**To:** design team
**Subject:** Kick-off, medical delivery quadcopter

District health services want to fly vaccines, blood and medicines to clinics that bad roads cut off. We will build them an electric quadcopter that carries an insulated medical box. Plan for 60 a year.

**Cargo**
- The packed box weighs up to 10 kg, its own weight included.
- It takes a carton of 126 x 236 x 90 mm, two 650 ml gel packs of 28 x 250 x 95 mm and a logger of 50 x 16 x 80 mm.
- The contents stay at 2 to 8 °C for two hours at 40 °C outside.
- One person takes the box out closed, without tools, while the aircraft stands on its own gear.

**Flight**
- Take-off mass is at most 25 kg, the limit of our permit class.
- It hovers for 8 minutes at full payload, with a fifth of the charge left.
- It works from -10 to 45 °C and in light rain.

**Ground**
- It lands on grass and gravel. Stones of 60 mm must not touch the box.
- It stands on a 15 degree slope, and does not tip on level ground while the box is taken out.
- It survives a 3 g landing on one side, or tail first.
- For transport it fits a space of 900 x 900 x 700 mm, and is made ready by hand.

**Fittings**
- It carries the clinics' action camera, which has two 3 mm mounting fingers and an M5 screw, and lets it be aimed by hand.

**Cost**
- Aim for 8,000 euros of parts and labour per aircraft, and 40,000 euros of tooling in all.

We have an assembly hall, a small machine shop and an electronics bench. Our suppliers cover castings, forgings, sheet metal, extrusions, springs, plastic and rubber mouldings, 3D printing, coatings and cable sets. We have no dependable source of carbon fibre at this volume.

---

## What 10 kg asks of the rotors

I allow 18 kg for the aircraft with an everyday box of 3.4 kg. That is 14.6 kg without the box, and 24.6 kg at full payload. The pieces add up to about 15.9 kg without the box, or 25.9 kg at full payload. I size everything for 26.9 kg, to keep 1 kg in hand for the parachute, and report the excess below.

- **Hover:** 26.9 x 9.81 / 4 = 66 N a rotor.
- **Control:** each rotor peaks at 150 N on fresh packs, so total thrust is 2.3 times the weight.
- **Landing:** 3 g on one skid puts about 400 N on each of its two legs.

## Main choices

| Question | Chosen | Rejected | Why |
|---|---|---|---|
| Propeller | 762 mm | 610 mm | Hover power rises with 1/diameter: 72 A becomes 90 A, above the drives' 80 A rating |
| Transport | Arms fold sideways | Arms unplug | Each arm's power and signal leads would be parted on every trip |
| Box exit | Slides out at the tail | Drops out below | The shut box is about 150 mm high and hangs 80 mm above ground |
| Body shells | Printed | Injection-moulded | Three large moulds for 60 sets a year would use up much of the tooling money |

The rotor axes lie 1,393 mm apart across the diagonal, so neighbours are 985 mm apart and their tips pass with 223 mm between them.

## Direct drive

Torque follows thrust. A rotor that takes 5.5 N m at 150 N takes 5.5 x 66/150 = 2.4 N m in hover. The motor is rated at 2.5 N m, so it needs no gearing, but it has little thermal margin.

At about 2,850 rpm the four shafts take 2.9 kW. With a tenth lost in the drives, the packs give 3.2 kW, or 72 A at 44.4 V. Two 6S 12 Ah packs in series last 12 x 0.8 / 72 = 0.133 h, or 8.0 minutes. At the permitted 25 kg hover takes 72 x (25/26.9)^1.5 = 65 A, so they last 12 x 0.8 / 65 = 0.148 h, or 8.9 minutes. Packs of 16 Ah would last 10.7 minutes at 72 A, but weigh about 1 kg more.

We buy stators, magnets and potted speed controllers, and make the mechanical parts. The shaft runs in two sealed 6901 bearings. Lift passes from the bell through the shaft, clip, shim, inner rings and spacer to the upper one, and from there into a lip in the motor base. A 60 N wave spring preloads both in the same direction. Deep spokes in the bell draw air through the windings, and holes in the pod floor drain rain.

## Arms that fold and still carry 150 N

Two milled clamps hold each root tube, 90 and 137 mm from the centre, between a 3 mm and a 2 mm plate. At the outer clamp the moment is 150 x 0.56 = 84 N m. The 40 x 1 mm tube has two screw holes there, which leave about 1,000 mm³ of section modulus. The stress is 84 MPa, against roughly 500 MPa yield for 7075-T6. At the holes' edges it is about three times that, 250 MPa, so the tube's fatigue life under changing thrust has to be worked out and tested before release. The screws pin the tubes to the plates, so the grip does not rest on friction alone.

The fold lies 316 mm out. A tongue turns on a 5 mm shoulder screw, and an M48 x 1.5 sleeve draws the two faces together. Ten turns free it. The arm then swings 132 degrees, and its pod springs onto a nylon catch on the next arm.

At peak thrust the fold carries 150 x 0.38 = 57 N m. A hand torque of 5 N m gives only about 0.5 kN of preload, which cannot keep the faces shut by itself. The sleeve's overlap must take the rest, with 0.2 mm of play on the barrel. This joint needs a load and wear test. Rocking can also shake a hand-tight sleeve loose and let the arm fold in flight, so the sleeve needs a lock against turning back, worked by hand. A folded pod stands only 2 mm from the joint's ring, so the lock has to go above or below the sleeve; its form has to be worked out.

## A box that leaves by the tail

Two runners on the box are also its grips. They slide in slotted rails, whose flared mouths forgive about 6 mm sideways and 5 mm in height. A spring plunger drops into a notch in one runner and locks the box. The latches hold only the lid. The cargo's weight goes from the floor through riveted edging and side panels to the runners.

Inside the 20 mm foam there is 184 x 270 x 106 mm. The carton and both gel packs take 182 mm of the width. About 0.24 m² of foam lets in some 15 W at 40 °C, or 108 kJ in two hours. Gel packs that still hold ice can absorb up to about 430 kJ.

## Legs, skids and tray

The legs splay 19 degrees to a track of 534 mm. A 400 N skid load acts 137 mm sideways from the socket's mouth: 55 N m on a 20 x 1.5 mm tube, or 146 MPa. Tail first, the same force 154 mm beyond the tee gives 164 MPa in the skid. 6061-T6 yields at about 275 MPa. The overhang also levers 400 x 302 / 124 = 970 N onto the tail leg. Alone it would yield, at about 355 MPa. The tray bar ties it to the opposite leg and brings this to about 220 MPa, if the nylon clamps hold, which needs a drop test.

Two bars between the legs carry the battery tray and the rails. The packs sit above the box, so the box leaves without disturbing them.

## Materials and processes

| Pieces | Material | Process |
|---|---|---|
| Centre plates, hub plates, tray bars | 7075 | Laser-cut; hub pivots reamed |
| Arm tubes, mast | 7075 | Sawn; arm tubes drilled in jigs |
| Root clamps, propeller hubs | 7075 | Milled |
| Fold sockets, lock sleeves | 7075 | Turned and milled |
| Motor bases, bells, bearing covers | 6061 | Turned; drilled or milled |
| Inner spacers, hanger cups | 6061 | Turned |
| Shafts; rotor rings | 420 stainless; S235 | Turned; shafts hardened and ground |
| Pod housings, leg sockets | A356 | Investment-cast, seats machined |
| Legs, skids | 6061 | Sawn, drilled |
| Shells, canopy, brackets, tees, clamps | PA12 | Powder-printed |
| Blades | PA6-GF30 | Injection-moulded |
| Box panels, floor frame, lid stop | ASA | Laser-cut |
| Box edging, runners, lid ribs | 6063 | Sawn angle |
| Box lid, rails, latch doublers | 6061 | Laser-cut; rails and lid edges milled |
| Battery tray, stops, controller tray, belly plate | Phenolic laminate | Laser-cut |
| Liners, gaskets, skid sleeves | Foam | Cut |
| Arm collars, skid caps; grips, pads | EPDM | Compression-moulded; cut |
| Pod stubs; blade washers | Acetal; 304 | Turned; laser-cut |
| Lamp lenses; circuit boards | PETG; FR4 | Printed; reflowed |

Tube bores, slits and seats are machined after casting. The pod necks and leg sockets are slit, so that they close on the tubes without cracking.

## Wiring

Two 12 AWG leads and a screened signal cable run inside each arm, with slack at the fold. The 6 AWG battery leads loop outside the legs to anti-spark sockets under the body. Four drives at their peak draw 260 A. The packs give 300 A, but the connectors carry 120 A continuously, so the flight controller must limit anything above that to ten seconds. The compass stands on a mast, about 90 mm above the power leads in its arm.

## Assembly and service

1. Fit saddles, leg sockets and distribution board to the lower plate.
2. Build each arm complete with its motor, then lay it in and clamp it.
3. Add the upper plate, avionics, belly, landing gear, shell and canopy.
4. Hang the tray, then add box, batteries and camera.
5. Fit the balanced propellers last.

Four screws open the canopy. Blades, arms and legs can each be replaced separately.

## Check against the brief

| Target | Verdict |
|---|---|
| 10 kg box | Hover torque 2.4 of 2.5 N m; thrust and motor heat to be tested |
| 25 kg take-off | **Missed:** about 25.9 kg. Until mass comes out, the box is limited to 9.1 kg, less the parachute named below. The 0.9 kg and the parachute's mass must be sought across the 13 kg that the aircraft weighs without packs and box |
| 8 minutes' hover | 8.9 estimated at 25 kg, 8.0 at 26.9 kg; to be tested, with cold packs too |
| Cargo fits | Met: 182 x 252 x 95 mm, logger included, in 184 x 270 x 106 mm |
| 2 to 8 °C for two hours | Heat store suffices; whether ice beside the carton chills it below 2 °C is to be tested. Ice melts at 0 °C and only 2 mm is left for a spacer, so a gel that melts between 2 and 8 °C must be sought, and its heat store worked out |
| Box out closed, by hand | Met: one hand pulls the plunger back 5 mm against at most 12 N, the other starts the box along its rails |
| -10 to 45 °C, light rain | To be tested |
| 60 mm stones | Met: 80 mm under the box |
| 15 degree slope | Met: 28 degrees along the skids, with the mass centre taken 450 mm up |
| No tipping as the box leaves | Met: the runners leave the rails after 271 mm, when the mass centre has moved 105 mm; the skids reach 240 mm |
| 3 g landing | To be tested: on one side the legs stay below yield, but tail first the tail legs would yield without the tray bars' tie; also the nylon tees and tray clamps, and the cast sockets |
| Transport space, made ready by hand | Space met: about 700 x 700 x 600 mm. Made ready by hand: **missed** until a lock keeps the sleeves from turning back |
| Camera | Met: 3.3 mm slots take its 3 mm fingers, and it is aimed at two pivots with M5 thumb screws |
| Cost | Not costed: parts and labour must be priced against 8,000 euros, and tooling against 40,000, before release. Printed shells, sawn tube, four like arms and bought motor kits serve it |

Other weak spots: the aircraft cannot fly on after losing a rotor, and the blade roots need a spin test at 4,300 rpm. To spare people below, it needs a parachute that opens by itself when a rotor fails; its mass and lowest working height have to be worked out.

The model that follows has neither the sleeve lock nor the parachute, and is still 0.9 kg too heavy. All three hold up its release.

design.py (build123d, millimetres) builds the pieces and their assembly, and ends with product, the parts list, where each made piece names the folder of its shop programs. Its other words: bodies: what moves as one, the first standing still; joins: how the copies of a body hold; joints: a tree, each at 0 in the pose drawn; stops: copies that meet at the end of a range; followers: pushed along until they touch; order: each copy with the way it comes from, and how far; show: about six seconds of the product at work; bends: pressed aside as the other moves; limbs: a latch, tab or flap that bends as part of its piece; carries: the load of its use; yearly: how many are made in a year; spec: the ratings, loads, sizes and flows of such a product; drives: what moves each axis; tools: tool points with their payload; balances: it walks, flies, swims or balances; harnesses: wires and cables with their ends, holds and runs, cut to length. Part 1 of 4:

FILE: design.py
"""Medical delivery quadcopter: four folding arms, direct-drive rotors, two batteries and a latched cold box."""
import functools
import math

from build123d import *

# The tail (latches, status lamp, green pod lamps) points to -y; the camera is on the +x side.

# ---- Layout
WHEELBASE = 1393
ROTOR_R = WHEELBASE / 2
ARM_Z = 494
ARM_ANGLES = (225, 315, 45, 135)
PROP_ANGLES = (-109, -2, -60, -8)
SPINS = (1, -1, 1, -1)  # 1: anticlockwise from above
CLEAR = {3: 3.4, 4: 4.5, 5: 5.5}
PITCH = {3: 0.5, 4: 0.7, 5: 0.8, 6: 1, 8: 1.25}
RIVET_D, RIVET_HOLE = 3, 3.1
EDGE_RIVET_D, EDGE_RIVET_HOLE = 2.5, 2.6
TAPPING_PILOT, TAPPING_HOLE = 2.3, 3
LEAD_IN = 0.5
VOLTS, PHASE_AMPS, ARM_AMPS, ARM_PEAK_AMPS = 44.4, 30, 20, 65  # at the motors' rated torque, and at their peak
BATTERY_AMPS, LIMIT_AMPS, BATTERY_PEAK_AMPS = 4 * ARM_AMPS, 120, 4 * ARM_PEAK_AMPS
PEAK_THRUST, PEAK_RPM = 150, 4300  # newtons a rotor, on fresh packs

# ---- Centre frame
PLATE_T, LOWER_T = 2, 3
CLAMP_W, CLAMP_H, CLAMP_T, CLAMP_GAP, CLAMP_BOLT = 60, 24, 10, 0.5, 25  # the halves stay apart; their bolts are tightened to 1.5 N m
CLAMP_RADII = (90, 137)
CAP_COUNTERBORE, DECK_SCREW_X = (7.5, 10), 16
LOWER_Z = ARM_Z - CLAMP_H - LOWER_T
DECK_Z = ARM_Z + CLAMP_H + PLATE_T
PLATE_QUARTER = [(108, 22), (123, 40), (123, 80), (76, 127)]
BELLY_POSTS = [(x, y) for x in (-36, 36) for y in (-120, 120)]
SHELL_POSTS = [(-18, -58), (18, -58), (-14, 120), (14, 120)]
PLUG_WINDOW = 84
SIDE_SLOT, TAIL_SLOT, NOSE_HOLE = (44, 8), (0, -46), (6, 100)
BOARD_SIZE, BOARD_CORNER, BOARD_T, BOARD_DROP = (216, 80), 6, 2, 20
BOARD_Z = LOWER_Z - BOARD_DROP - BOARD_T
BOARD_POSTS = [(-49, 0), (49, 0)] + [(x, y) for x in (-96, 96) for y in (-22, 22)]
BATTERY_SOCKET_X, BATTERY_SOCKET, BATTERY_PLUG_H, QS8_PITCH, QS8_HOLE = 96, (16, 34, 14), 18, 16, 8.2
ARM_SOCKET_R, BRANCH_Y, XT90_PITCH, XT90_HOLE = 28, 32, 11, 6.2

# ---- Shells. Rows are (height, inset from the nominal outline).
BODY_X, BODY_Y, BODY_DIAGONAL, BODY_CORNER, WALL = 132, 157, 163, 55, 2
SEAM_Z, SEAM_GAP = 464, 0.2
RAIN_LIP, RAIN_LIP_H = (1.8, 3.3), 4  # insets of the belly's lip behind the seam
NOSE_PANEL, NOSE_PANEL_Z, NOSE_PANEL_PROUD = (140, 50, 14), 494, 1
BELLY_ROWS = [(436, 22), (441, 13), (449, 4), (457, -1), (SEAM_Z, -3)]
BELLY_ROOM = [(438, 23), (442, 15), (450, 6), (457, 1.5), (SEAM_Z - WALL, -0.3)]
CROWN_ROWS = [(SEAM_Z, -1), (480, 0), (497, 1), (515, 2), (530, 7), (542, 18), (549, 36), (553, 60)]
CROWN_ROOM = [(SEAM_Z - 1, 1), (480, 2), (497, 3), (515, 4), (529, 8.8), (540.3, 19), (547, 36.5), (551, 60)]
CROWN_HALFWAY = [((a[0] + b[0]) / 2, (a[1] + b[1]) / 2) for a, b in zip(CROWN_ROWS, CROWN_ROOM)]
BELLY_Z = BELLY_ROWS[0][0]
ARM_BOSS_D, ARM_BOSS, COLLAR_WAIST, COLLAR_LIP = 57, (150, 163), 46, 39
BAY_W, BAY_TAIL, BAY_NOSE, LEDGE_W = 132, -70, 148, 8
CANOPY_GASKET_T, SQUEEZE, CANOPY_BOSS_H = 1, 0.5, 7  # the foam is squeezed by a third
CANOPY_POSTS = [(x, y) for x in (-50, 50) for y in (-54, 104)]
STATUS_LAMP_Z, STATUS_LAMP_HOLE = 494, 16
TAIL_PORT, TAIL_PORT_Z = (32, 11), 450
GROMMET_Y, GROMMET_Z, GROMMET_HOLE = 18, 504, 10
BELLY_PLATE, BELLY_PLATE_T, BELLY_PLATE_NOTCH = (136, 216), 2, (56, 16)
BELLY_PLATE_SCREWS = [(x, y) for x in (-52, 52) for y in (-88, 88)]

ROOT_D, OUTER_D, TUBE_WALL = 40, 35, 1
ROOT_START = 80
FOLD_R, FOLD_OFFSET, FOLD_ANGLE = 316, 22.5, 132
# Places along the fold joint count from its pin, outward.
SOCKET_D, SOCKET_END, ROOT_SEAT = 46, -68, -18
RING_D, RING = 62, (-11, 6)
FOLD_THREAD, FOLD_PITCH, THREAD_START, FOLD_FACE = 48, 1.5, 10, 21
CABLE_BORE, BOND, CLAMP_PLAY = 30, 0.3, 0.25  # on the diameter: room for drawn tube's tolerance, in bonded and in slit bores
SLOT_W, SLOT_END, SLOT_FLOOR, SLOT_CORNER = 18, -8, 11.5, 2.1
FLAT_HALF, FLAT_FLOOR = 17.5, 17.5
FOLD_PIN_D, FOLD_PIN_THREAD = 5, 7
TONGUE_W, TONGUE_END = SLOT_W - 0.1, -5.5
COLLAR_D, SHOULDER, BARREL_D, OUTER_SEAT, OUTER_END = 46.2, 27, 42.3, 25.5, 62
O_RING, O_GROOVE = (40, 1.5), (53, 55)
SLEEVE_D, SLEEVE_START, SLEEVE_END, SLEEVE_TURNS = 55, 7, 60, 10
FLUTES, FLUTE_D, FLUTE_DEPTH, FLUTE_START = 12, 8, 1, 14
ROOT_SCREWS, OUTER_SCREW = (-59, -29), 42
ROOT_LENGTH = FOLD_R + ROOT_SEAT - ROOT_START
TIE_BAR = (-7, -8)  # along and below the root tube's mouth
CABLE_GRIP, CABLE_GRIPS_IN = (OUTER_D - 2 * TUBE_WALL + 0.6, 9, 5), (70, 260)
CATCH_WALL, CATCH_W, CATCH_T, CATCH_DROP, CATCH_ROOT, CATCH_BITE, CATCH_BEND = 2, 16, 3, 36, -16, 2.7, 5

# ---- Pods. Heights count from the arm's axis, x from the motor's axis, outward.
POD_D, POD_WALL, POD_BOTTOM, POD_FLOOR, POD_RIM, POD_SEAT, POD_REGISTER = 90, 3, -22, -19, 21.8, 20, 86
NECK_D, NECK_END, NECK_SEAT, PASSAGE_END = 42, -98, -45, -34
OUTER_LENGTH = ROTOR_R + NECK_SEAT - FOLD_R - OUTER_SEAT
EAR_SCREWS, EAR_HALF, POD_PIN_X, POD_PIN_SEAT = [(-90, 24), (-74, 24)], 7, -82, 21.5  # the pinch screws are tightened to 1 N m
NECK_BORE, SLIT_W, SLIT_SAW, SLIT_END = OUTER_D + 0.1, 1.5, 40, (-58, 36)  # the slit runs nearly to the tube's seat
MOTOR_PCD, MOTOR_SCREW_Z = 74, -14.5
ESC_Z, ESC_X, ESC_SIZE, ESC_SCREW_Y, ESC_PAD = -16, 5, (58, 37, 17), 23, 36
PHASE_BOOT, PHASE_BOOT_AT = (14, 18, 7), (-20, -8)  # over the phase tags; filled with silicone once the leads are soldered
LAMP_X, LAMP_SCREWS, LAMP_FLANGE, LAMP_WIRE_X = -41, [(-44, -15), (-44, 15)], 2.5, -35
LAMP_BOARD, LAMP_BOARD_CORNER, LAMP_BOARD_T, LAMP_BOARD_DROP = (22, 16), 1, 1, 1.5
DRAIN_D, DRAINS = 4, [(-21, 0), (30, 0)]  # rain that falls through the motor runs out here
DETENT_D, DETENT = 7, (3, 32.5)  # takes the next arm's catch when folded
STUB_D, STUB_LENGTH, STUB_FLANGE, STUB_PILOT, STUB_SCREW_Y = 20, 53, (33, 7), 12, 13.2

# ---- Motors: 81 x 20 stator, 36 slots, 42 magnets, two 6901 bearings
BEARING_ID, BEARING_OD, BEARING_W = 12, 24, 6
BASE_TOP, STATOR_Z, STATOR_D, STATOR_H, STATOR_BORE, COIL_END = 26, 29, 81, 20, 30, 2.2
LIP_Z = 47.5
SEAT_D, JOURNAL_D = BEARING_OD + 0.02, BEARING_ID + 0.01  # 6901-2RS with C3 clearance: H7 with retaining compound, m5
BELL_BORE, BELL_PRESS = 12.5, 0.04
VENT_R, VENT_W, VENT_ARC = 30.5, 10, 36
COVER_PCD, COVER_T = 40, 3
SHIM_T, CLIP_T, PRELOAD_H = 0.5, 1.1, 1.5
STATOR_PIN, STATOR_PIN_AT = (3, 14), (21, 67.5)  # radius and angle
BELL_D, RING_BORE, RING_Z, BELL_UNDER, BELL_TOP = 89, 86, (27, 58), 52, 61
RING_SEAT, RING_PRESS = 85, 0.06  # pressed with retaining compound; 0.02 is left at -20 C
SPOKES, SPOKE_W, WINDOW_RADII, WINDOW_CORNER = 6, 4, (17, 39), 3.5
PILOT_D, PILOT_H, HUB_PCD = 15, 3, 24

# ---- Propellers: 30 x 9 inch
PROP_D, PIVOT_R, PIVOT_D = 762, 36, 8
HUB_LENGTH, HUB_W, HUB_T, HUB_BLOCK, HUB_PLATE_T = 100, 28, 7, 36, 4
EYE_D, EYE_T, WASHER_T, WAVE_GAP = 28, 6.3, 0.5, 0.7  # a wave spring, 0.3 from solid, gives the blade its drag
TRIM_R = 44.5  # M4 holes for the balancer's grub screws, up to 20 g mm each
HUB_H = HUB_T + WAVE_GAP + EYE_T + 2 * WASHER_T
BLADE_LAND, GATE_FLAT, BLADE_THREAD = 0.9, 0.4, 6.5
BLADE_SWING = (-105, 107)  # back and ahead, until the root meets the hub
# Rows: distance from the pivot, leading edge (ahead, up), trailing edge (ahead, up), thickness, camber.
BLADE_ROWS = [(2, 12.5, 0, -12.5, 0, 5.9, 0), (10, 12.5, 0.1, -12.5, 0.1, 5.9, 0), (18, 13, 0.8, -13.5, -0.3, 5.8, 0.1), (30, 15, 3, -19, -3, 5.4, 0.6),
              (45, 18, 5.5, -27, -7, 5, 1.6), (65, 20, 6.5, -34, -10.5, 4.8, 2.6), (95, 21, 6, -37, -10, 4.5, 3.2), (135, 20, 5.6, -37, -6.5, 4.1, 3.3),
              (180, 19, 6.2, -34, -2.7, 3.7, 3.1), (225, 17, 7.6, -31, 0.9, 3.2, 2.8), (270, 14, 9.5, -27, 4.6, 2.7, 2.4), (305, 10, 11, -23, 7.5, 2.3, 1.9),
              (330, 4, 12, -20, 9.6, 1.9, 1.3), (PROP_D / 2 - PIVOT_R, -5, 12.4, -17, 11.3, 1.5, 0.6)]

# ---- Landing gear. Places on a leg count from the skid's axis.
LEG_D, LEG_WALL, LEG_SPLAY, LEG_Y = 20, 1.5, 19, 62
SKID_X, SKID_Z, SKID_LENGTH = 267, 21, 480
LEG_START, LEG_LENGTH, LEG_BOLT = 12, 452, 430
LEG_TOP = (LOWER_Z - SKID_Z) / math.cos(math.radians(LEG_SPLAY))
LEG_TOP_X = SKID_X - (LOWER_Z - SKID_Z) * math.tan(math.radians(LEG_SPLAY))
LEG_SOCKET_D, LEG_SOCKET_MOUTH, LEG_FLANGE_T, LEG_FLANGE_TAIL, LEG_BOLT_HALF = 26, 422, 8, -23, 14
TEE_D, TEE_LENGTH, TEE_H, TEE_BOLT, TEE_WEB, TEE_PAD = 29, 48, 46, (18, 18.5), 7, 15.6
FOAM_D, FOAM_BORE, CAP_T = 2 * SKID_Z, 19, 5
FOAM_LENGTH = SKID_LENGTH / 2 - LEG_Y - TEE_LENGTH / 2
LEG_SLIT, LEG_SLIT_SAW = 28, 80  # the cross bolt draws the slit socket shut
COLLAR_WALL, PINCH_HALF, PINCH_OUT = 4, 7, 5  # slit collars: wall, half width of the ears, bolt beyond the wall

# ---- Box and tray
BOX_W, BOX_L, BOX_H, BOX_Z = 230, 316, 147, 83
EDGE_W, EDGE_T, PANEL_T = 10, 1, 2
EDGE_RIVET_IN, EDGE_RIVET_YS = 5.5, (-100, -50, 0, 50, 100)
BOX_TOP = BOX_Z + BOX_H
GASKET_T, GASKET_FREE, GASKET_W, LID_T = 2, 3, 4, 1.5
LID_TOP, LID_W = BOX_TOP + GASKET_T + LID_T, BOX_W - 2
ROOM_W, ROOM_L = BOX_W - 2 * (EDGE_T + PANEL_T), BOX_L - 2 * (EDGE_T + PANEL_T)
PANEL_H = BOX_H - 2 * EDGE_T
LINER_T = 20
LINER_Z = BOX_Z + EDGE_T + PANEL_T
LINER_H = BOX_TOP + GASKET_T - LINER_Z - 2 * LINER_T
GEL_PACK, CARTON, LOGGER = (28, 250, 95), (126, 236, 90), (50, 16, 80)
FLOOR_FRAME_T, FLOOR_FRAME_BAR = 4, 18
# The shut box hangs by two runners in the yellow rails, and is drawn out toward the tail
RUNNER_W, RUNNER_T, RUNNER_END, RUNNER_TOP, RUNNER_TAPER, RUNNER_NOTCH = 12, 2, 115, BOX_TOP + 1, (5, 14), (5, 5.4)
NOTCH_CORNER, SLIDE_PLAY, BOX_OUT = 1.5, 0.5, 400
RAIL_IN, RAIL_W, RAIL_WAIST, RAIL_H, RAIL_TAIL, RAIL_NOSE, RAIL_BOSS = 119.5, 17, 10.5, 15, -156, 121, 10
RAIL_Z, RAIL_SLOT, RAIL_FLOOR = RUNNER_TOP - RUNNER_T + 1.5, 3, BOX_W / 2 + RUNNER_W + SLIDE_PLAY
RAIL_FUNNEL, RAIL_FLARE, RAIL_MOUTH = (14, 26), (-144, -124), 13  # the mouth takes a runner that is 6 aside, or 5 too high or low
PLUNGER_THREAD, PLUNGER_NOSE, PLUNGER_PIN, PLUNGER_STROKE = 8, 8, 5, 5
BAR_SIZE, BAR_Z = (352, 20, 5), RAIL_Z + RAIL_H / 2
TRAY_SIZE, TRAY_BOLT_X = (220, 250, 3), 132
TRAY_Z = BAR_Z + BAR_SIZE[2]
TRAY_TOP = TRAY_Z + TRAY_SIZE[2]
HANGER_X, HANGER_COLLAR_Z, HANGER_CUP, HANGER_NUT_Z, HANGER_PAD = 166, 270, (20, 9, 3), 9, 15
BATTERY_SIZE, BATTERY_X, BATTERY_Y, BATTERY_CAP = (90, 200, 57), 47.5, -10, 2
GRIP_PAD, STOP_W, STOP_T, STOP_HORN, STOP_RIVET_XS = (76, 30, 1.5), 10, 8, (6, 12), (-88, 0, 88)
BATTERY_Z = TRAY_TOP + GRIP_PAD[2]
PROBE_D, PROBE_LENGTH, PROBE_Y = 4, 80, -30
STRAP_W, STRAP_T, STRAP_YS = 20, 1.5, (-82, 30)
# Latches: y from the tail panel's outer face, z from the lid's top. Shut, the bail lies 3.8 past centre and is stretched by BAIL_PRELOAD.
LATCH_X, LEVER_PIVOT, BAIL_PIVOT, BAIL_BAR, BAIL_WIRE, BAIL_PRELOAD = 80, (-8, -19), (-4, -38), (-4.5, 8), 2.5, 0.3
LATCH_T, LATCH_RIVETS, KEEPER_RIVETS = 1.5, (-29, -43), [(-5, 13), (5, 13)]
DOUBLER, DOUBLER_Z = (44, 60, 2), -40
# Two ribs stiffen the lid, and the latches draw it down on a hard strip
MOUTH_X, MOUTH_Y = BOX_W / 2 - EDGE_W, BOX_L / 2 - EDGE_W
RIB, RIB_X, RIB_END = (10, 15, 1.5), MOUTH_X - 1, MOUTH_Y - 3
LID_STOP = (2 * MOUTH_X, 5, GASKET_T)
# Lid hinges: y from the nose edging's outer face, z from the lid's top
HINGE_X, HINGE_W, HINGE_T, HINGE_PIN, KNUCKLE_D, KNUCKLE_W, LID_OPEN = 80, 30, 1.5, (3, -1), 5, 20, 100
HINGE_RIVET_X, HINGE_RIVET_Y, HINGE_RIVET_Z = 10, -15, BOX_TOP - EDGE_RIVET_IN - LID_TOP

# ---- Avionics and fittings
# Four hollow balls of 0.5 N/mm under 0.1 kg give 22 Hz; the rotors hover at 40 Hz and more.
CONTROLLER_SIZE, CONTROLLER_Y, DAMPER_H, DAMPER_GRID, DAMPER_HOLE = (48, 72, 16), 6, 9, (42, 84), 6
CONTROLLER_Z = DECK_Z + DAMPER_H + PLATE_T
POWER_UNIT_SIZE, POWER_UNIT_AT = (28, 38, 12), (-24, 93)
RECEIVER_SIZE, RECEIVER_AT = (20, 36, 10), (30, 94)
RADIO_SIZE, RADIO_Z, RADIO_OFF = (44, 30, 84), 340, 15
AERIAL_D, AERIAL_LENGTH, AERIAL_Z, AERIAL_ROOT, AERIAL_SOCKET = 7, 56, 345, 12, (16, 7)
AERIAL_LEGS = ((1, -115), (3, 65))  # the nose legs, and the heading of the aerial on each
MAST_R, MAST_D, MAST_START, MAST_LENGTH, PUCK = 186, 6, 24, 64, (62, 14)
CAMERA_CLAMP_Z, CAMERA_HEADING, CAMERA_PIVOT = 148, -55, (26, 2)
LINK_LENGTH, LINK_LEAN, CAMERA_TILT, CAMERA_SIZE = 26, 34, 32, (50, 76, 66)
FINGER_T, FINGER_SLOT, FINGER_R, THUMB_THREAD = 3, 3.3, 7.5, 22  # action camera mount, M5
FORK_HALF = 1.5 * FINGER_T + FINGER_SLOT
NUT_TRAP = (13.5, 8.2, 4.5)  # boss, hexagon and depth round each M5 nut

ADD, CUT = Mode.ADD, Mode.SUBTRACT
SIDES = (-1, 1)


# ==== Features shared by the pieces

def polar(r, angle, across=0):
    c, s = math.cos(math.radians(angle)), math.sin(math.radians(angle))
    return r * c - across * s, r * s + across * c


def circle_of(d, count, start=0):
    return [polar(d / 2, start + 360 * k / count) for k in range(count)]


def block(xs, ys, zs, mode=ADD):
    spans = [sorted(s) for s in (xs, ys, zs)]
    with Locations(tuple(a for a, _ in spans)):
        Box(*(b - a for a, b in spans), align=Align.MIN, mode=mode)


def both(half):
    return -half, half


def rod(d, start, end, mode=ADD):
    way = Vector(end) - Vector(start)
    add(Solid.make_cylinder(d / 2, way.length, Plane(start, z_dir=way)), mode=mode)


def posts(d, points, z0, z1, mode=ADD):
    with Locations(*[(x, y, (z0 + z1) / 2) for x, y in points]):
        Cylinder(d / 2, abs(z1 - z0), mode=mode)


def polygon(points, plane=Plane.XY, corner=0):
    with BuildSketch(plane) as sketch:
        Polygon(*points, align=None)
        if corner:
            fillet(sketch.vertices(), corner)
    return sketch.sketch


def rounded(width, length, corner, at=(0, 0, 0)):
    with BuildSketch(Plane(at)) as sketch:
        RectangleRounded(width, length, corner)
    return sketch.sketch


def turned(outside, inside=None, mode=ADD):
    """Revolves (radius, z) points about Z; both lists rise in z."""
    inside = inside or [(0, outside[0][1]), (0, outside[-1][1])]
    revolve(polygon(outside + inside[::-1], Plane.XZ), Axis.Z, mode=mode)


def barrel(d, z0, z1, edge=LEAD_IN):
    return [(d / 2 - edge, z0), (d / 2, z0 + edge), (d / 2, z1 - edge), (d / 2 - edge, z1)]


def bore(d, z0, z1, edge=0.3):
    return [(d / 2 + edge, z0), (d / 2, z0 + edge), (d / 2, z1 - edge), (d / 2 + edge, z1)]


def tube(outer, inner, length):
    with BuildPart() as piece:
        with BuildSketch():
            Circle(outer / 2)
            Circle(inner / 2, mode=CUT)
        extrude(amount=length)
    return piece.part


def slab(width, length, thickness, corner=0, holes=(), d=0):
    with BuildPart() as piece:
        with BuildSketch():
            RectangleRounded(width, length, corner) if corner else Rectangle(width, length)
            if holes:
                with Locations(*holes):
                    Circle(d / 2, mode=CUT)
        extrude(amount=thickness)
    return piece.part


def case(size, corner):
    with BuildPart() as piece:
        Box(*size, align=(Align.CENTER, Align.CENTER, Align.MIN))
        fillet(piece.edges(), corner)
    return piece.part


def pinch_x(d):
    return d / 2 + COLLAR_WALL + PINCH_OUT


def slit_collar(d, length, screw=4):
    """A collar about Z, with a slit and two ears toward +X."""
    with BuildPart() as piece:
        turned(barrel(d + 2 * COLLAR_WALL, *both(length / 2), 1))
        extrude(rounded(pinch_x(d) + 6, 2 * PINCH_HALF, 1, (pinch_x(d) / 2 + 3, 0, 0)), 6, both=True)
        turned(bore(d, *both(length / 2), LEAD_IN), mode=CUT)
        block((0, d + 20), both(1), both(length), CUT)
        rod(CLEAR[screw], (pinch_x(d), -PINCH_HALF, 0), (pinch_x(d), PINCH_HALF, 0), CUT)
    return piece.part


# ==== Centre frame

CLAMP_BOLTS = [polar(r, a, s * CLAMP_BOLT) for a in ARM_ANGLES for r in CLAMP_RADII for s in SIDES]
DECK_SCREWS = [polar(r, a, s * DECK_SCREW_X) for a in ARM_ANGLES for r in CLAMP_RADII for s in SIDES]
# These screws enter the tubes: they clock the arms, and pin them to both plates against the rotors' moment
ROOT_LOCKS, CROWN_LOCKS = [polar(r, a) for a in ARM_ANGLES for r in CLAMP_RADII], [polar(CLAMP_RADII[1], a) for a in ARM_ANGLES]
DAMPERS = [(sx * DAMPER_GRID[0] / 2, sy * DAMPER_GRID[1] / 2) for sx in SIDES for sy in SIDES]
SHARED_BOLT = polar(CLAMP_RADII[1], 45, -CLAMP_BOLT)  # this screw also holds the leg socket
LEG_SCREWS = [(sx * x, sy * y) for sx in SIDES for sy in SIDES
              for x, y in ((SHARED_BOLT[0], 2 * LEG_Y - SHARED_BOLT[1]), (LEG_TOP_X + LEG_FLANGE_TAIL, LEG_Y))]


def octagon(quarter):
    half = quarter + [(-x, y) for x, y in quarter[::-1]]
    return half + [(-x, -y) for x, y in half]


def centre_plate(thickness):
    with BuildPart() as piece:
        extrude(polygon(octagon(PLATE_QUARTER), corner=6), thickness)
        posts(CLEAR[3], BELLY_POSTS + SHELL_POSTS, 0, thickness, CUT)
    return piece.part


def make_lower_plate():
    with BuildPart() as piece:
        add(centre_plate(LOWER_T))
        posts(CLEAR[4], CLAMP_BOLTS + LEG_SCREWS + ROOT_LOCKS, 0, LOWER_T, CUT)
        posts(CLEAR[3], BOARD_POSTS, 0, LOWER_T, CUT)
        with BuildSketch():
            RectangleRounded(PLUG_WINDOW, PLUG_WINDOW, 12)
            with Locations((0, -88), (0, 88)):
                Circle(18)
        extrude(amount=LOWER_T, mode=CUT)
    return piece.part


def make_upper_plate():
    with BuildPart() as piece:
        add(centre_plate(PLATE_T))
        posts(CLEAR[4], DECK_SCREWS + CROWN_LOCKS, 0, PLATE_T, CUT)
        posts(DAMPER_HOLE, [(x, y + CONTROLLER_Y) for x, y in DAMPERS], 0, PLATE_T, CUT)
        with BuildSketch():
            with Locations(SIDE_SLOT, (-SIDE_SLOT[0], SIDE_SLOT[1])):
                SlotOverall(56, 16, rotation=90)
            with Locations(TAIL_SLOT):
                SlotOverall(26, 13)
            with Locations(NOSE_HOLE):
                Circle(8)
            with Locations((0, -98), (-86, 0), (86, 0)):
                Circle(14)
        extrude(amount=PLATE_T, mode=CUT)
    return piece.part


def clamp_outline():
    with BuildSketch() as sketch:
        with Locations((0, (CLAMP_H + CLAMP_GAP) / 2)):
            Rectangle(CLAMP_W, CLAMP_H - CLAMP_GAP)
        Circle(ROOT_D / 2, mode=CUT)
        fillet(sketch.vertices(), 0.8)
    return sketch.sketch


def root_clamp(tapped):
    with BuildPart() as piece:
        extrude(clamp_outline(), CLAMP_T / 2, both=True)
        for x in tapped:
            rod(4, (x, 0, 0), (x, CLAMP_H, 0), CUT)
    return piece.part


def make_clamp_saddle():
    return root_clamp((0, *both(CLAMP_BOLT)))


def make_clamp_cap():
    with BuildPart() as piece:
        add(root_clamp((0, *both(DECK_SCREW_X))))
        for x in both(CLAMP_BOLT):
            rod(CLEAR[4], (x, 0, 0), (x, CLAMP_H, 0), CUT)
            rod(CAP_COUNTERBORE[0], (x, CLAMP_H - CAP_COUNTERBORE[1], 0), (x, CLAMP_H, 0), CUT)
    return piece.part


def make_distribution_board():
    with BuildPart() as piece:
        add(slab(*BOARD_SIZE, BOARD_T, BOARD_CORNER, BOARD_POSTS, 3.2))
        posts(QS8_HOLE, [(sx * BATTERY_SOCKET_X, sy * QS8_PITCH / 2) for sx in SIDES for sy in SIDES], 0, BOARD_T, CUT)
        posts(1.45, [(s * 2.4, -BRANCH_Y) for s in SIDES], 0, BOARD_T, CUT)  # the radio's lead
    return piece.part


def make_controller_tray():
    with BuildPart() as piece:
        with BuildSketch():
            Rectangle(*CONTROLLER_SIZE[:2])
            with Locations(*[(x, y - math.copysign(4, y)) for x, y in DAMPERS]):
                SlotCenterToCenter(8, 2 * DAMPER_HOLE, rotation=90)
            with Locations(*DAMPERS):
                Circle(DAMPER_HOLE / 2, mode=CUT)
        extrude(amount=PLATE_T)
    return piece.part


# ==== Shells

def body_outline(z, inset):
    x, y, reach = BODY_X - inset, BODY_Y - inset, (BODY_DIAGONAL - inset) * math.sqrt(2)
    return polygon(octagon([(x, reach - x), (reach - y, y)]), Plane.XY.offset(z), BODY_CORNER - inset / 2)


def skin(rows):
    with BuildPart() as piece:
        loft([body_outline(*row) for row in rows])
    return piece.part


def bay(inset, z, nose=BAY_NOSE):
    """The avionics bay's outline at a height."""
    return rounded(BAY_W - 2 * inset, nose - BAY_TAIL - 2 * inset, 22 - inset, (0, (nose + BAY_TAIL) / 2, z))


def over_bay(rows, inset, z):
    with BuildPart() as piece:
        extrude(bay(inset, z, 2 * BODY_Y), 50)
        add(skin(rows), mode=Mode.INTERSECT)
    return piece.part


def under_arms(gap, mode):
    """The four tongues by which the belly rises to the arms' axes."""
    with Locations(*[Rot(0, 0, a) * Pos(BODY_DIAGONAL, 0, ARM_Z + gap) for a in ARM_ANGLES]):
        Box(40, ARM_BOSS_D + 2 + 2 * gap, 40, align=(Align.CENTER, Align.CENTER, Align.MAX), mode=mode)


@functools.cache
def crown():
    with BuildPart() as piece:
        add(skin(CROWN_ROWS))
        add(skin(CROWN_ROOM), mode=CUT)
        for a in ARM_ANGLES:
            rod(ARM_BOSS_D, *[(*polar(r, a), ARM_Z) for r in ARM_BOSS])
            rod(COLLAR_WAIST, (0, 0, ARM_Z), (*polar(2 * BODY_X, a), ARM_Z), CUT)
    return piece.part


def make_shell():
    with BuildPart() as nose:
        with BuildSketch(Plane.XZ):
            with Locations((0, NOSE_PANEL_Z)):
                RectangleRounded(*NOSE_PANEL)
        extrude(amount=-2 * BODY_Y)
        add(skin([(z, inset - NOSE_PANEL_PROUD) for z, inset in CROWN_ROWS]), mode=Mode.INTERSECT)
        add(skin(CROWN_HALFWAY), mode=CUT)
    with BuildPart() as piece:
        add(crown())
        add(nose.part)
        under_arms(SEAM_GAP, CUT)
        block(both(200), both(200), (0, SEAM_Z + SEAM_GAP), CUT)
        add(over_bay(CROWN_HALFWAY, -WALL, DECK_Z))
        extrude(bay(0, DECK_Z + WALL, 2 * BODY_Y), 50, mode=CUT)
        extrude(bay(LEDGE_W, DECK_Z - 1), 10, mode=CUT)
        for x, y in SHELL_POSTS:
            block((x - 5, x + 5), (y - math.copysign(5, y), BAY_NOSE - 4 if y > 0 else BAY_TAIL + 4), (DECK_Z, DECK_Z + WALL))
        for x, y in CANOPY_POSTS:
            block((x, math.copysign(BAY_W / 2 - 4, x)), (y - 4, y + 4), (DECK_Z, DECK_Z + WALL))
        posts(9, CANOPY_POSTS, DECK_Z, DECK_Z + CANOPY_BOSS_H)
        posts(4, CANOPY_POSTS, DECK_Z, DECK_Z + CANOPY_BOSS_H, CUT)  # M3 heat-set inserts
        posts(CLEAR[3], SHELL_POSTS, DECK_Z, DECK_Z + WALL, CUT)
        rod(STATUS_LAMP_HOLE + 10, (0, -BODY_Y, STATUS_LAMP_Z), (0, 6 - BODY_Y, STATUS_LAMP_Z))
        rod(STATUS_LAMP_HOLE, (0, -BODY_Y, STATUS_LAMP_Z), (0, 6 - BODY_Y, STATUS_LAMP_Z), CUT)
        rod(GROMMET_HOLE + 6, (BODY_X - 4, GROMMET_Y, GROMMET_Z), (BODY_X, GROMMET_Y, GROMMET_Z))
        rod(GROMMET_HOLE, (BODY_X - 4, GROMMET_Y, GROMMET_Z), (BODY_X, GROMMET_Y, GROMMET_Z), CUT)
    return piece.part


def make_canopy():
    seat, well = DECK_Z + WALL + CANOPY_GASKET_T, DECK_Z + CANOPY_BOSS_H
    with BuildPart() as wells:
        posts(10, CANOPY_POSTS, well, well + 40)
        add(skin(CROWN_HALFWAY), mode=Mode.INTERSECT)
    with BuildPart() as piece:
        add(over_bay(CROWN_ROWS, 0.3, seat))
        add(over_bay(CROWN_ROOM, 0.3 + WALL, seat + WALL), mode=CUT)
        extrude(bay(LEDGE_W, seat - 1), WALL + 2, mode=CUT)
        add(wells.part)
        posts(6.6, CANOPY_POSTS, well + WALL, well + 40, CUT)
        posts(CLEAR[3], CANOPY_POSTS, well, well + WALL, CUT)
    return piece.part


def make_canopy_gasket():
    with BuildPart() as piece:
        extrude(bay(1, 0), CANOPY_GASKET_T + SQUEEZE)
        extrude(bay(LEDGE_W, 0), CANOPY_GASKET_T + SQUEEZE, mode=CUT)
    return piece.part


def make_belly():
    with BuildPart() as tongues:
        add(crown())
        under_arms(0, Mode.INTERSECT)
    with BuildPart() as piece:
        add(skin(BELLY_ROWS))
        add(skin(BELLY_ROOM), mode=CUT)
        extrude(body_outline(SEAM_Z - 1, RAIN_LIP[0]), RAIN_LIP_H + 1)
        extrude(body_outline(SEAM_Z - WALL - 1, RAIN_LIP[1]), WALL + RAIN_LIP_H + 2, mode=CUT)
        add(tongues.part)
        for sx in SIDES:
            extrude(rounded(BATTERY_SOCKET[0] + 4, BATTERY_SOCKET[1] + 4, 2, (sx * BATTERY_SOCKET_X, 0, BELLY_Z - 1)), WALL + 2, mode=CUT)
            for sy in SIDES:
                extrude(rounded(60, 2 * LEG_BOLT_HALF + 3, 8, (sx * BODY_X, sy * LEG_Y, BELLY_Z - 1)), SEAM_Z + RAIN_LIP_H - BELLY_Z + 2, mode=CUT)
        posts(11, BELLY_POSTS, BELLY_Z + 1, LOWER_Z)
        posts(7.5, BELLY_POSTS, BELLY_Z - 1, LOWER_Z - WALL, CUT)
        posts(CLEAR[3], BELLY_POSTS, BELLY_Z, LOWER_Z, CUT)
        posts(7, BELLY_PLATE_SCREWS, BELLY_Z + 1, BELLY_Z + 9)
        posts(TAPPING_PILOT, BELLY_PLATE_SCREWS, BELLY_Z - 1, BELLY_Z + 9, CUT)
        extrude(rounded(BELLY_PLATE[0] - 10, 150, 10, (0, 0, BELLY_Z - 1)), WALL + 2, mode=CUT)
        with BuildSketch(Plane.XZ.offset(BODY_Y - 24)):
            with Locations((0, TAIL_PORT_Z)):
                RectangleRounded(*TAIL_PORT, 4)
        extrude(amount=30, mode=CUT)
    return piece.part


def make_belly_plate():
    with BuildPart() as piece:
        add(slab(*BELLY_PLATE, BELLY_PLATE_T, 25, BELLY_PLATE_SCREWS, CLEAR[3]))
        for s in SIDES:
            extrude(rounded(32, 30, 8, (s * 44, 0, 0)), BELLY_PLATE_T, mode=CUT)
        extrude(rounded(BELLY_PLATE_NOTCH[0], 2 * BELLY_PLATE_NOTCH[1], 5, (0, BELLY_PLATE[1] / 2, 0)), BELLY_PLATE_T, mode=CUT)
    return piece.part


def make_arm_collar():
    length = ARM_BOSS[1] - ARM_BOSS[0]
    with BuildPart() as piece:
        turned([(24, -3), (25, 0), (COLLAR_WAIST / 2, 0), (COLLAR_WAIST / 2, length), (27, length), (27, length + 2), (23, length + 5)],
               [*bore(ROOT_D, -3, 0, LEAD_IN)[:2], (ROOT_D / 2, length - 2), (COLLAR_LIP / 2, length), (COLLAR_LIP / 2, length + 2), (ROOT_D / 2 + LEAD_IN, length + 5)])
    return piece.part


# ==== Arms. Pieces lie along Z, with the hinge toward +X.

ROOT_SOCKET_OUT = [*barrel(SOCKET_D, SOCKET_END, 0)[:2], (SOCKET_D / 2, RING[0]), *barrel(RING_D, *RING, 1.5),
                   (FOLD_THREAD / 2, RING[1]), *barrel(FOLD_THREAD, 0, FOLD_FACE, 1)[2:]]
ROOT_SOCKET_IN = [*bore(ROOT_D + BOND, SOCKET_END, 0, LEAD_IN)[:2], ((ROOT_D + BOND) / 2, ROOT_SEAT), *bore(CABLE_BORE, ROOT_SEAT, FOLD_FACE, 1.5)]
THREAD_RELIEF = (45.6, RING[1] + 0.5, THREAD_START)
OUTER_SOCKET_OUT = [(25, TONGUE_END), (28, -2.5), (28, 2), (COLLAR_D / 2, RING[1]), (COLLAR_D / 2, SHOULDER),
                    (BARREL_D / 2, SHOULDER), (BARREL_D / 2, OUTER_END - 1), (BARREL_D / 2 - LEAD_IN, OUTER_END)]
TONGUE_NECK = (45.4, RING[1], FOLD_FACE)
OUTER_SOCKET_IN = [*bore(CABLE_BORE, TONGUE_END, OUTER_SEAT, 1), ((OUTER_D + BOND) / 2, OUTER_SEAT), *bore(OUTER_D + BOND, 0, OUTER_END, LEAD_IN)[2:]]
SLEEVE_OUT = [*barrel(SLEEVE_D, SLEEVE_START, 0, 1)[:2], (SLEEVE_D / 2, 38), (24, 43), *barrel(48, 0, SLEEVE_END, 1)[2:]]
SLEEVE_RELIEF = (FOLD_THREAD + 0.4, SHOULDER - 4, SHOULDER)


def sleeve_bore(d):
    return [(FOLD_THREAD / 2 + LEAD_IN, SLEEVE_START), (d / 2, SLEEVE_START + LEAD_IN + (FOLD_THREAD - d) / 2), (d / 2, SHOULDER),
            *bore(BARREL_D + 0.2, SHOULDER, SLEEVE_END, LEAD_IN)]


def groove(d, z0, z1):
    turned([(d / 2 + 3, z0), (d / 2 + 3, z1)], [(d / 2, z0), (d / 2, z1)], CUT)


ROOT_TUBE_HOLES = [FOLD_R + z - ROOT_START for z in ROOT_SCREWS]
OUTER_TUBE_HOLES = (OUTER_SCREW - OUTER_SEAT, OUTER_LENGTH + POD_PIN_X - NECK_SEAT)
ROOT_LOCK_HOLES = [(-1, r - ROOT_START) for r in CLAMP_RADII] + [(1, CLAMP_RADII[1] - ROOT_START)]  # below or above, and along
TUBE_HOLE, PIN_HOLE = 4.2, 3.2


def make_root_tube():
    with BuildPart() as piece:
        add(tube(ROOT_D, ROOT_D - 2 * TUBE_WALL, ROOT_LENGTH))
        for z in ROOT_TUBE_HOLES:
            rod(PIN_HOLE, (-ROOT_D, 0, z), (ROOT_D, 0, z), CUT)
        for s, z in ROOT_LOCK_HOLES:
            rod(TUBE_HOLE, (0, s * ROOT_D, z), (0, 0, z), CUT)
    return piece.part


def make_outer_tube():
    with BuildPart() as piece:
        add(tube(OUTER_D, OUTER_D - 2 * TUBE_WALL, OUTER_LENGTH))
        for z in OUTER_TUBE_HOLES:
            rod(PIN_HOLE, (-OUTER_D, 0, z), (0, 0, z), CUT)
    return piece.part


def make_root_socket():
    with BuildPart() as piece:
        turned(ROOT_SOCKET_OUT, ROOT_SOCKET_IN)
        groove(*THREAD_RELIEF)
        with BuildSketch(Plane.YZ.offset(SLOT_FLOOR)):
            with Locations((0, SLOT_END)):
                RectangleRounded(SLOT_W, 40, SLOT_CORNER, align=(Align.CENTER, Align.MIN))
        extrude(amount=RING_D / 2, mode=CUT)
        for s in SIDES:
            block((FLAT_FLOOR, RING_D), (s * FLAT_HALF, s * RING_D), RING, CUT)
        rod(FOLD_PIN_D, (FOLD_OFFSET, -RING_D, 0), (FOLD_OFFSET, RING_D, 0), CUT)
        for z in ROOT_SCREWS:
            rod(3, (-SOCKET_D, 0, z), (SOCKET_D, 0, z), CUT)
    return piece.part


def make_outer_socket():
    with BuildPart() as piece:
        turned(OUTER_SOCKET_OUT, OUTER_SOCKET_IN)
        groove(O_RING[0], *O_GROOVE)
        groove(*TONGUE_NECK)
        with BuildSketch(Plane.XY.offset(TONGUE_END)):
            Circle(RING_D / 2)
            Rectangle(RING_D, TONGUE_W, align=(Align.MIN, Align.CENTER), mode=CUT)
        extrude(amount=FOLD_FACE - TONGUE_END, mode=CUT)
        rod(FOLD_PIN_D, (FOLD_OFFSET, -RING_D, 0), (FOLD_OFFSET, RING_D, 0), CUT)
        rod(3, (-BARREL_D, 0, OUTER_SCREW), (0, 0, OUTER_SCREW), CUT)
    return piece.part


FLUTE_CIRCLE = SLEEVE_D + FLUTE_D - 2 * FLUTE_DEPTH


def make_lock_sleeve():
    with BuildPart() as piece:
        turned(SLEEVE_OUT, sleeve_bore(FOLD_THREAD))
        posts(SLEEVE_RELIEF[0], [(0, 0)], *SLEEVE_RELIEF[1:], CUT)
        posts(FLUTE_D, circle_of(FLUTE_CIRCLE, FLUTES), FLUTE_START, SLEEVE_END, CUT)
    return piece.part


def make_cable_bridge():  # guards the tube's edge, covers the lock screws' tips and takes the harness's tie
    (along, below), length = TIE_BAR, ROOT_LOCK_HOLES[-1][1] + 7
    with BuildPart() as piece:
        turned([(ROOT_D / 2, -2), (ROOT_D / 2, 0), (ROOT_D / 2 - TUBE_WALL - 0.1, 0), *barrel(ROOT_D - 2 * TUBE_WALL - 0.2, 0, length)[2:]], bore(33.4, -2, length, LEAD_IN))
        for s in SIDES:
            block((s * 14, s * 17), (below - 2, below + 2), (along, -1))
            block((s * 8, s * ROOT_D), both(ROOT_D), (7, length), CUT)
        block(both(17), (below - 2, below + 2), (along - 2, along + 2))
        for s, z in ROOT_LOCK_HOLES:
            rod(5, (0, s * ROOT_D, z), (0, 0, z), CUT)
    return piece.part


def make_cable_grip():  # pushed into each end of the outer tube: it grips the harness, and keeps the pod's rain out
    return tube(*CABLE_GRIP)


# Where the detent hole of the neighbouring pod comes to lie when its arm is folded.
FOLDED_POD = Rot(0, 0, -90) * Pos(FOLD_R, FOLD_OFFSET) * Rot(0, 0, FOLD_ANGLE) * Pos(ROTOR_R - FOLD_R, -FOLD_OFFSET)
CATCH_Z, CATCH_X, _ = (Pos(-FOLD_R, 0) * FOLDED_POD * Pos(*DETENT)).position


def make_arm_catch():  # its 45 degree cone springs into the folded pod; about 16 N there, or 6 N m, frees it
    r, screw, top = SOCKET_D / 2 + CATCH_WALL, ROOT_SCREWS[1], POD_BOTTOM - 1
    cone = DETENT_D / 2 - 0.1
    with BuildPart() as piece:
        turned(barrel(2 * r, screw - 5, RING[0] - 0.3))
        block(both(r), (5, r), (screw - 5, 0), CUT)
        block(both(SOCKET_D / 2), (0, r), (screw - 5, 0), CUT)
        extrude(polygon([(CATCH_ROOT + 12, -10), (CATCH_ROOT, -10), (CATCH_ROOT, CATCH_T - CATCH_DROP), (CATCH_X + 6, top), (CATCH_X - 6, top),
                         (CATCH_X - 6, top - CATCH_T), (CATCH_X + 6, top - CATCH_T), (CATCH_ROOT, -CATCH_DROP), (CATCH_ROOT + 9, -CATCH_DROP)], Plane.XY.offset(RING[0] - 1), 1), -CATCH_W)
        add(Solid.make_cone(cone + 1, cone - CATCH_BITE, CATCH_BITE + 1, Plane((CATCH_X, top, CATCH_Z), z_dir=(0, 1, 0))))
        posts(SOCKET_D, [(0, 0)], SOCKET_END, 0, CUT)
        rod(CLEAR[3], (-r, 0, screw), (r, 0, screw), CUT)
    return piece.part


# ==== Pods and motors

MOTOR_SCREWS = circle_of(MOTOR_PCD, 4, 45)
COVER_SCREWS = circle_of(COVER_PCD, 3)
HUB_SCREWS = circle_of(HUB_PCD, 4, 45)
ESC_SCREWS = [(ESC_X, s * ESC_SCREW_Y) for s in SIDES]
STUB_SCREWS = [(0, s * STUB_SCREW_Y) for s in SIDES]
PIVOTS, TRIM_HOLES = circle_of(2 * PIVOT_R, 2), circle_of(2 * TRIM_R, 2)
STATOR_PINS = [polar(*STATOR_PIN_AT)]
LAMP_TAP_DEPTH, LAMP_WIRE_HOLE, LAMP_WIRE_DEPTH = 8.5, 8, 10

BASE_OUT = [*barrel(POD_REGISTER - 0.08, POD_SEAT, 0)[:2], (POD_REGISTER / 2 - 0.04, POD_RIM + 0.2), *barrel(POD_D, POD_RIM + 0.2, BASE_TOP, 0.3),
            (17, BASE_TOP), (17, STATOR_Z), (STATOR_BORE / 2 - 0.02, STATOR_Z), *barrel(STATOR_BORE - 0.04, 0, STATOR_Z + STATOR_H)[2:]]
BASE_IN = [*bore(SEAT_D, POD_SEAT, 0)[:2], (SEAT_D / 2, LIP_Z), (10.5, LIP_Z), (10.5, STATOR_Z + STATOR_H)]
CLIP_GROOVE = (9, POD_SEAT - SHIM_T - CLIP_T - 0.05, POD_SEAT - SHIM_T)  # DIN 6799 9
SHAFT_END, WHEEL_RELIEF = 15.5, (BEARING_ID, BELL_TOP - 1.5, BELL_TOP)
SHAFT_ROUNDS = [(SHAFT_END, LIP_Z + 0.5, JOURNAL_D), (LIP_Z + 0.5, WHEEL_RELIEF[1], BELL_BORE + BELL_PRESS), (BELL_TOP, BELL_TOP + PILOT_H, PILOT_D - 0.04)]
COVER_OUT = [*barrel(26, 13.5, 0)[:2], (13, POD_SEAT - COVER_T), *barrel(48, POD_SEAT - COVER_T, POD_SEAT, 0.3)]
# A wave spring in the cover pushes the lower bearing up: through the inner rings it preloads both against the lip, the way that lift does.
COVER_RECESSES = [(19.5, 14.7), (BEARING_OD, POD_SEAT - PRELOAD_H)]
BELL_OUT = [(7.75, LIP_Z), (7.75, BELL_UNDER), *barrel(RING_SEAT + RING_PRESS, BELL_UNDER, 0, 0.3)[:2], ((RING_SEAT + RING_PRESS) / 2, RING_Z[1]),
            (BELL_D / 2, RING_Z[1]), (BELL_D / 2, RING_Z[1] + 1), (37, BELL_TOP)]
BELL_IN = bore(BELL_BORE, LIP_Z, BELL_TOP)
MAGNET_TOP = STATOR_Z + STATOR_H
ROTOR_RING = (barrel(BELL_D, *RING_Z, 0.2), [*bore(RING_BORE, RING_Z[0], 0)[:2], (RING_BORE / 2, MAGNET_TOP), (RING_SEAT / 2, MAGNET_TOP), *bore(RING_SEAT, 0, RING_Z[1])[2:]])
SPACER_LENGTH = LIP_Z - POD_SEAT - 2 * BEARING_W
INNER_SPACER = (barrel(15, 0, SPACER_LENGTH, 0.2), bore(BEARING_ID + 0.1, 0, SPACER_LENGTH))
STUB_OUT = [*barrel(STUB_D, -STUB_LENGTH, 0, 1)[:2], (STUB_D / 2, -STUB_FLANGE[1]), *barrel(STUB_FLANGE[0], -STUB_FLANGE[1], 0, 0.3),
            (STUB_PILOT / 2 - 0.1, 0), *barrel(STUB_PILOT - 0.2, 0, 2.5)[2:]]
STUB_IN = bore(8, -STUB_LENGTH, 2.5, 0)[1:3]


def pod_room(stock):
    r = POD_D / 2
    with BuildPart() as room:
        turned([(r - 8, POD_FLOOR), (r - POD_WALL, POD_FLOOR + 8), (r - POD_WALL, POD_RIM + 5)])
        for width, top in ((11, POD_SEAT + stock), (14, MOTOR_SCREW_Z + 4.5)):
            with BuildSketch(Plane.XY.offset(POD_BOTTOM)):
                with PolarLocations(MOTOR_PCD / 2 + 5, 4, 45):
                    SlotCenterToCenter(10, width)
            extrude(amount=top - POD_BOTTOM, mode=CUT)
        extrude(rounded(ESC_PAD, 2 * ESC_SCREW_Y + 10, 4, (ESC_X - 1, 0, POD_BOTTOM)), ESC_Z - POD_BOTTOM, mode=CUT)
        fillet(room.edges().group_by(Axis.Z)[0], 0.8)
    return room.part


def pod_casting(stock=0):
    """The housing as cast; stock lies on the rim, the motor's seats and the neck's end."""
    r = POD_D / 2
    with BuildPart() as piece:
        turned([(r - 6, POD_BOTTOM), (r, POD_BOTTOM + 10), (r, POD_RIM + stock)])
        rod(NECK_D, (NECK_END - stock, 0, 0), (0, 0, 0))
        rod(7, (POD_PIN_X, -POD_PIN_SEAT, 0), (POD_PIN_X, 0, 0))
        extrude(rounded(30, 20, 4, (POD_PIN_X, 20, 0)), EAR_HALF, both=True)
        extrude(rounded(30, 38, 4, (LAMP_X, 0, POD_BOTTOM)), 15)
        add(pod_room(stock), mode=CUT)
        posts(8.5, MOTOR_SCREWS, POD_BOTTOM, MOTOR_SCREW_Z, CUT)
    return piece.part

def make_pod_housing():
    with BuildPart() as piece:
        add(pod_casting())
        mouth = bore(NECK_BORE, NECK_END, NECK_SEAT, LEAD_IN)[:2] + [(NECK_BORE / 2, NECK_SEAT), (CABLE_BORE / 2, NECK_SEAT), (CABLE_BORE / 2, PASSAGE_END)]
        revolve(polygon([(x, r) for r, x in mouth] + [(PASSAGE_END, 0), (NECK_END, 0)]), Axis.X, mode=CUT)
        posts(POD_REGISTER, [(0, 0)], POD_SEAT, POD_RIM, CUT)
        with BuildSketch():
            with Locations((SLIT_END[0] - 30, SLIT_END[1])):
                SlotCenterToCenter(60, SLIT_SAW)
        extrude(amount=SLIT_W / 2, both=True, mode=CUT)
        posts(CLEAR[4], EAR_SCREWS, 0, EAR_HALF, CUT)
        posts(4, EAR_SCREWS, -EAR_HALF, 0, CUT)
        rod(3, (POD_PIN_X, -NECK_D, 0), (POD_PIN_X, 0, 0), CUT)
        posts(CLEAR[4], MOTOR_SCREWS, MOTOR_SCREW_Z, POD_SEAT, CUT)
        posts(3, ESC_SCREWS + STUB_SCREWS, POD_BOTTOM, ESC_Z, CUT)
        posts(STUB_PILOT, [(0, 0)], POD_BOTTOM, ESC_Z, CUT)
        posts(DRAIN_D, DRAINS, POD_BOTTOM, POD_FLOOR, CUT)
        posts(DETENT_D, [DETENT], POD_BOTTOM, POD_FLOOR, CUT)
        posts(3, LAMP_SCREWS, POD_BOTTOM, POD_BOTTOM + LAMP_TAP_DEPTH, CUT)
        posts(LAMP_WIRE_HOLE, [(LAMP_WIRE_X, 0)], POD_BOTTOM, POD_BOTTOM + LAMP_WIRE_DEPTH, CUT)
    return piece.part


def base_vents():
    with BuildSketch() as sketch:
        for k in range(4):
            SlotArc(Edge.make_circle(VENT_R, start_angle=90 * k - VENT_ARC / 2, end_angle=90 * k + VENT_ARC / 2), VENT_W)
    return sketch.sketch


def make_motor_base():
    with BuildPart() as piece:
        turned(BASE_OUT, BASE_IN)
        extrude(base_vents(), BASE_TOP, dir=(0, 0, 1), mode=CUT)
        posts(4, MOTOR_SCREWS, POD_SEAT, BASE_TOP, CUT)
        posts(3, COVER_SCREWS, POD_SEAT, BASE_TOP, CUT)
        posts(STATOR_PIN[0], STATOR_PINS, POD_SEAT, BASE_TOP, CUT)
    return piece.part


def bell_windows():
    with BuildSketch() as sketch:
        Circle(WINDOW_RADII[1])
        Circle(WINDOW_RADII[0], mode=CUT)
        with PolarLocations(BELL_D / 4, SPOKES):
            Rectangle(BELL_D / 2, SPOKE_W, mode=CUT)
        fillet(sketch.vertices(), WINDOW_CORNER)
    return sketch.sketch


def make_bell():  # its deep spokes are the cooling vanes; the windows' outer corners take the balancing putty
    with BuildPart() as piece:
        turned(BELL_OUT, BELL_IN)
        extrude(bell_windows(), BELL_TOP, dir=(0, 0, 1), mode=CUT)
        posts(4, HUB_SCREWS, BELL_UNDER, BELL_TOP, CUT)
    return piece.part


def make_rotor_ring():
    with BuildPart() as piece:
        turned(*ROTOR_RING)
    return piece.part


def shaft_outline(stock=0):
    """Stock, on the diameter, is left for grinding."""
    journal, seat, pilot = (d + stock for _, _, d in SHAFT_ROUNDS)
    return [*barrel(journal, SHAFT_END, 0)[:2], (journal / 2, LIP_Z + 0.5), (seat / 2, LIP_Z + 1.5), (seat / 2, BELL_TOP),
            (pilot / 2, BELL_TOP), *barrel(pilot, 0, BELL_TOP + PILOT_H)[2:]]


def make_motor_shaft():
    with BuildPart() as piece:
        turned(shaft_outline())
        groove(*WHEEL_RELIEF)
        groove(*CLIP_GROOVE)
    return piece.part


def make_inner_spacer():
    with BuildPart() as piece:
        turned(*INNER_SPACER)
    return piece.part


def make_bearing_cover():
    with BuildPart() as piece:
        turned(COVER_OUT)
        for d, floor in COVER_RECESSES:
            posts(d, [(0, 0)], floor, POD_SEAT, CUT)
        posts(CLEAR[3], COVER_SCREWS, POD_SEAT - COVER_T, POD_SEAT, CUT)
    return piece.part


def make_nozzle_stub():
    with BuildPart() as piece:
        turned(STUB_OUT, STUB_IN)
        posts(CLEAR[3], STUB_SCREWS, -STUB_FLANGE[1], 0, CUT)
    return piece.part


def make_lamp_lens():
    with BuildPart() as piece:
        extrude(rounded(29, 22, 5), -11)
        fillet(piece.edges().group_by(Axis.Z)[0], 4)
        extrude(rounded(30, 38, 4), -LAMP_FLANGE)
        extrude(rounded(LAMP_BOARD[0] + 0.4, LAMP_BOARD[1] + 0.4, 1), -LAMP_BOARD_DROP - LAMP_BOARD_T, mode=CUT)
        extrude(rounded(LAMP_BOARD[0] - 1.6, LAMP_BOARD[1] - 1.6, 1), -8.5, mode=CUT)
        posts(CLEAR[3], [(x - LAMP_X, y) for x, y in LAMP_SCREWS], -LAMP_FLANGE, 0, CUT)
    return piece.part


def make_lamp_board():
    return slab(*LAMP_BOARD, LAMP_BOARD_T, LAMP_BOARD_CORNER)


# ==== Propellers

def hub_outline():
    with BuildSketch() as sketch:
        SlotOverall(HUB_LENGTH, HUB_W)
    return sketch.sketch


def make_propeller_hub():
    with BuildPart() as piece:
        extrude(hub_outline(), HUB_T)
        block(both(HUB_BLOCK / 2), both(HUB_W / 2), (0, HUB_H))
        turned(bore(PILOT_D, 0, HUB_H), mode=CUT)
        posts(CLEAR[4], HUB_SCREWS, 0, HUB_H, CUT)
        posts(6, PIVOTS, 0, HUB_T, CUT)
        posts(4, TRIM_HOLES, 0, HUB_T, CUT)
    return piece.part


def make_hub_plate():
    with BuildPart() as piece:
        extrude(hub_outline(), HUB_PLATE_T)
        posts(10, [(0, 0)], 0, HUB_PLATE_T, CUT)
        posts(CLEAR[4], HUB_SCREWS, 0, HUB_PLATE_T, CUT)
        posts(PIVOT_D, PIVOTS, 0, HUB_PLATE_T, CUT)
    return piece.part


def make_blade_washer():
    return tube(22, PIVOT_D + 0.3, WASHER_T)


# Along the chord, with the share of the full thickness there.
AEROFOIL = [(0, 0), (0.05, 0.5), (0.14, 0.83), (0.3, 1), (0.5, 0.9), (0.75, 0.53), (1, 0)]


def blade_section(row, hand):
    x, lead_y, lead_z, trail_y, trail_z, thickness, camber = row
    upper, lower = ([(hand * (lead_y + (trail_y - lead_y) * t),
                      lead_z + (trail_z - lead_z) * t + 4 * camber * t * (1 - t) + side * (BLADE_LAND + (thickness - BLADE_LAND) * share) / 2)
                     for t, share in AEROFOIL] for side in (1, -1))
    with BuildSketch(Plane.YZ.offset(x)) as sketch:
        with BuildLine():
            for points in (upper, lower):
                add(Edge.make_spline([Vector(p) for p in points], parameters=[t ** 0.8 for t, _ in AEROFOIL]))
            Line(upper[0], lower[0])
            Line(upper[-1], lower[-1])
        make_face()
    return sketch.sketch


@functools.cache
def blade(hand):
    r, h = EYE_D / 2, EYE_T / 2
    with BuildPart() as piece:
        loft([blade_section(row, hand) for row in BLADE_ROWS])
        turned([(r - 0.1, -h), (r, 0), (r - 0.1, h)])
        extrude(polygon([(-EYE_D, -h), (GATE_FLAT + 0.05 - r, -h), (GATE_FLAT - r, 0), (GATE_FLAT + 0.05 - r, h), (-EYE_D, h)], Plane.XZ), r, both=True, mode=CUT)
        posts(PIVOT_D + 0.2, [(0, 0)], -h, h, CUT)
    return piece.part


def make_blade_ccw():
    return blade(1)


def make_blade_cw():
    return blade(-1)


# ==== Landing gear

# The leg socket lies along the leg, with its origin under the lower plate.
FLANGE = Plane(Rot(0, LEG_SPLAY, 0))
FLANGE_HOLES = [(SHARED_BOLT[0] - LEG_TOP_X, s * (SHARED_BOLT[1] - LEG_Y)) for s in SIDES] + [(LEG_FLANGE_TAIL, 0)]
LEG_BORE, LEG_CORE_D = (LEG_SOCKET_MOUTH - LEG_TOP, LEG_START + LEG_LENGTH - LEG_TOP), 15
# A screw through each tray clamp and each tee enters one of these holes, and so sets its place and its turn
LEG_PILOT, SKID_PILOTS = (HANGER_COLLAR_Z - SKID_Z) / math.cos(math.radians(LEG_SPLAY)) - LEG_START, [SKID_LENGTH / 2 + y for y in both(LEG_Y)]


def leg_socket_casting():
    with BuildPart() as piece:
        rod(LEG_SOCKET_D, (0, 0, LEG_BORE[0]), (0, 0, 6))
        split(bisect_by=FLANGE, keep=Keep.BOTTOM)
        extrude(polygon([(14, -9), (14, 9), (3, 25), (-34, 0), (3, -25)], FLANGE, 5), -LEG_FLANGE_T)
        rod(9, (0, -LEG_BOLT_HALF, LEG_BOLT - LEG_TOP), (0, LEG_BOLT_HALF, LEG_BOLT - LEG_TOP))
        posts(LEG_CORE_D, [(0, 0)], LEG_BORE[0], 6, CUT)
    return piece.part
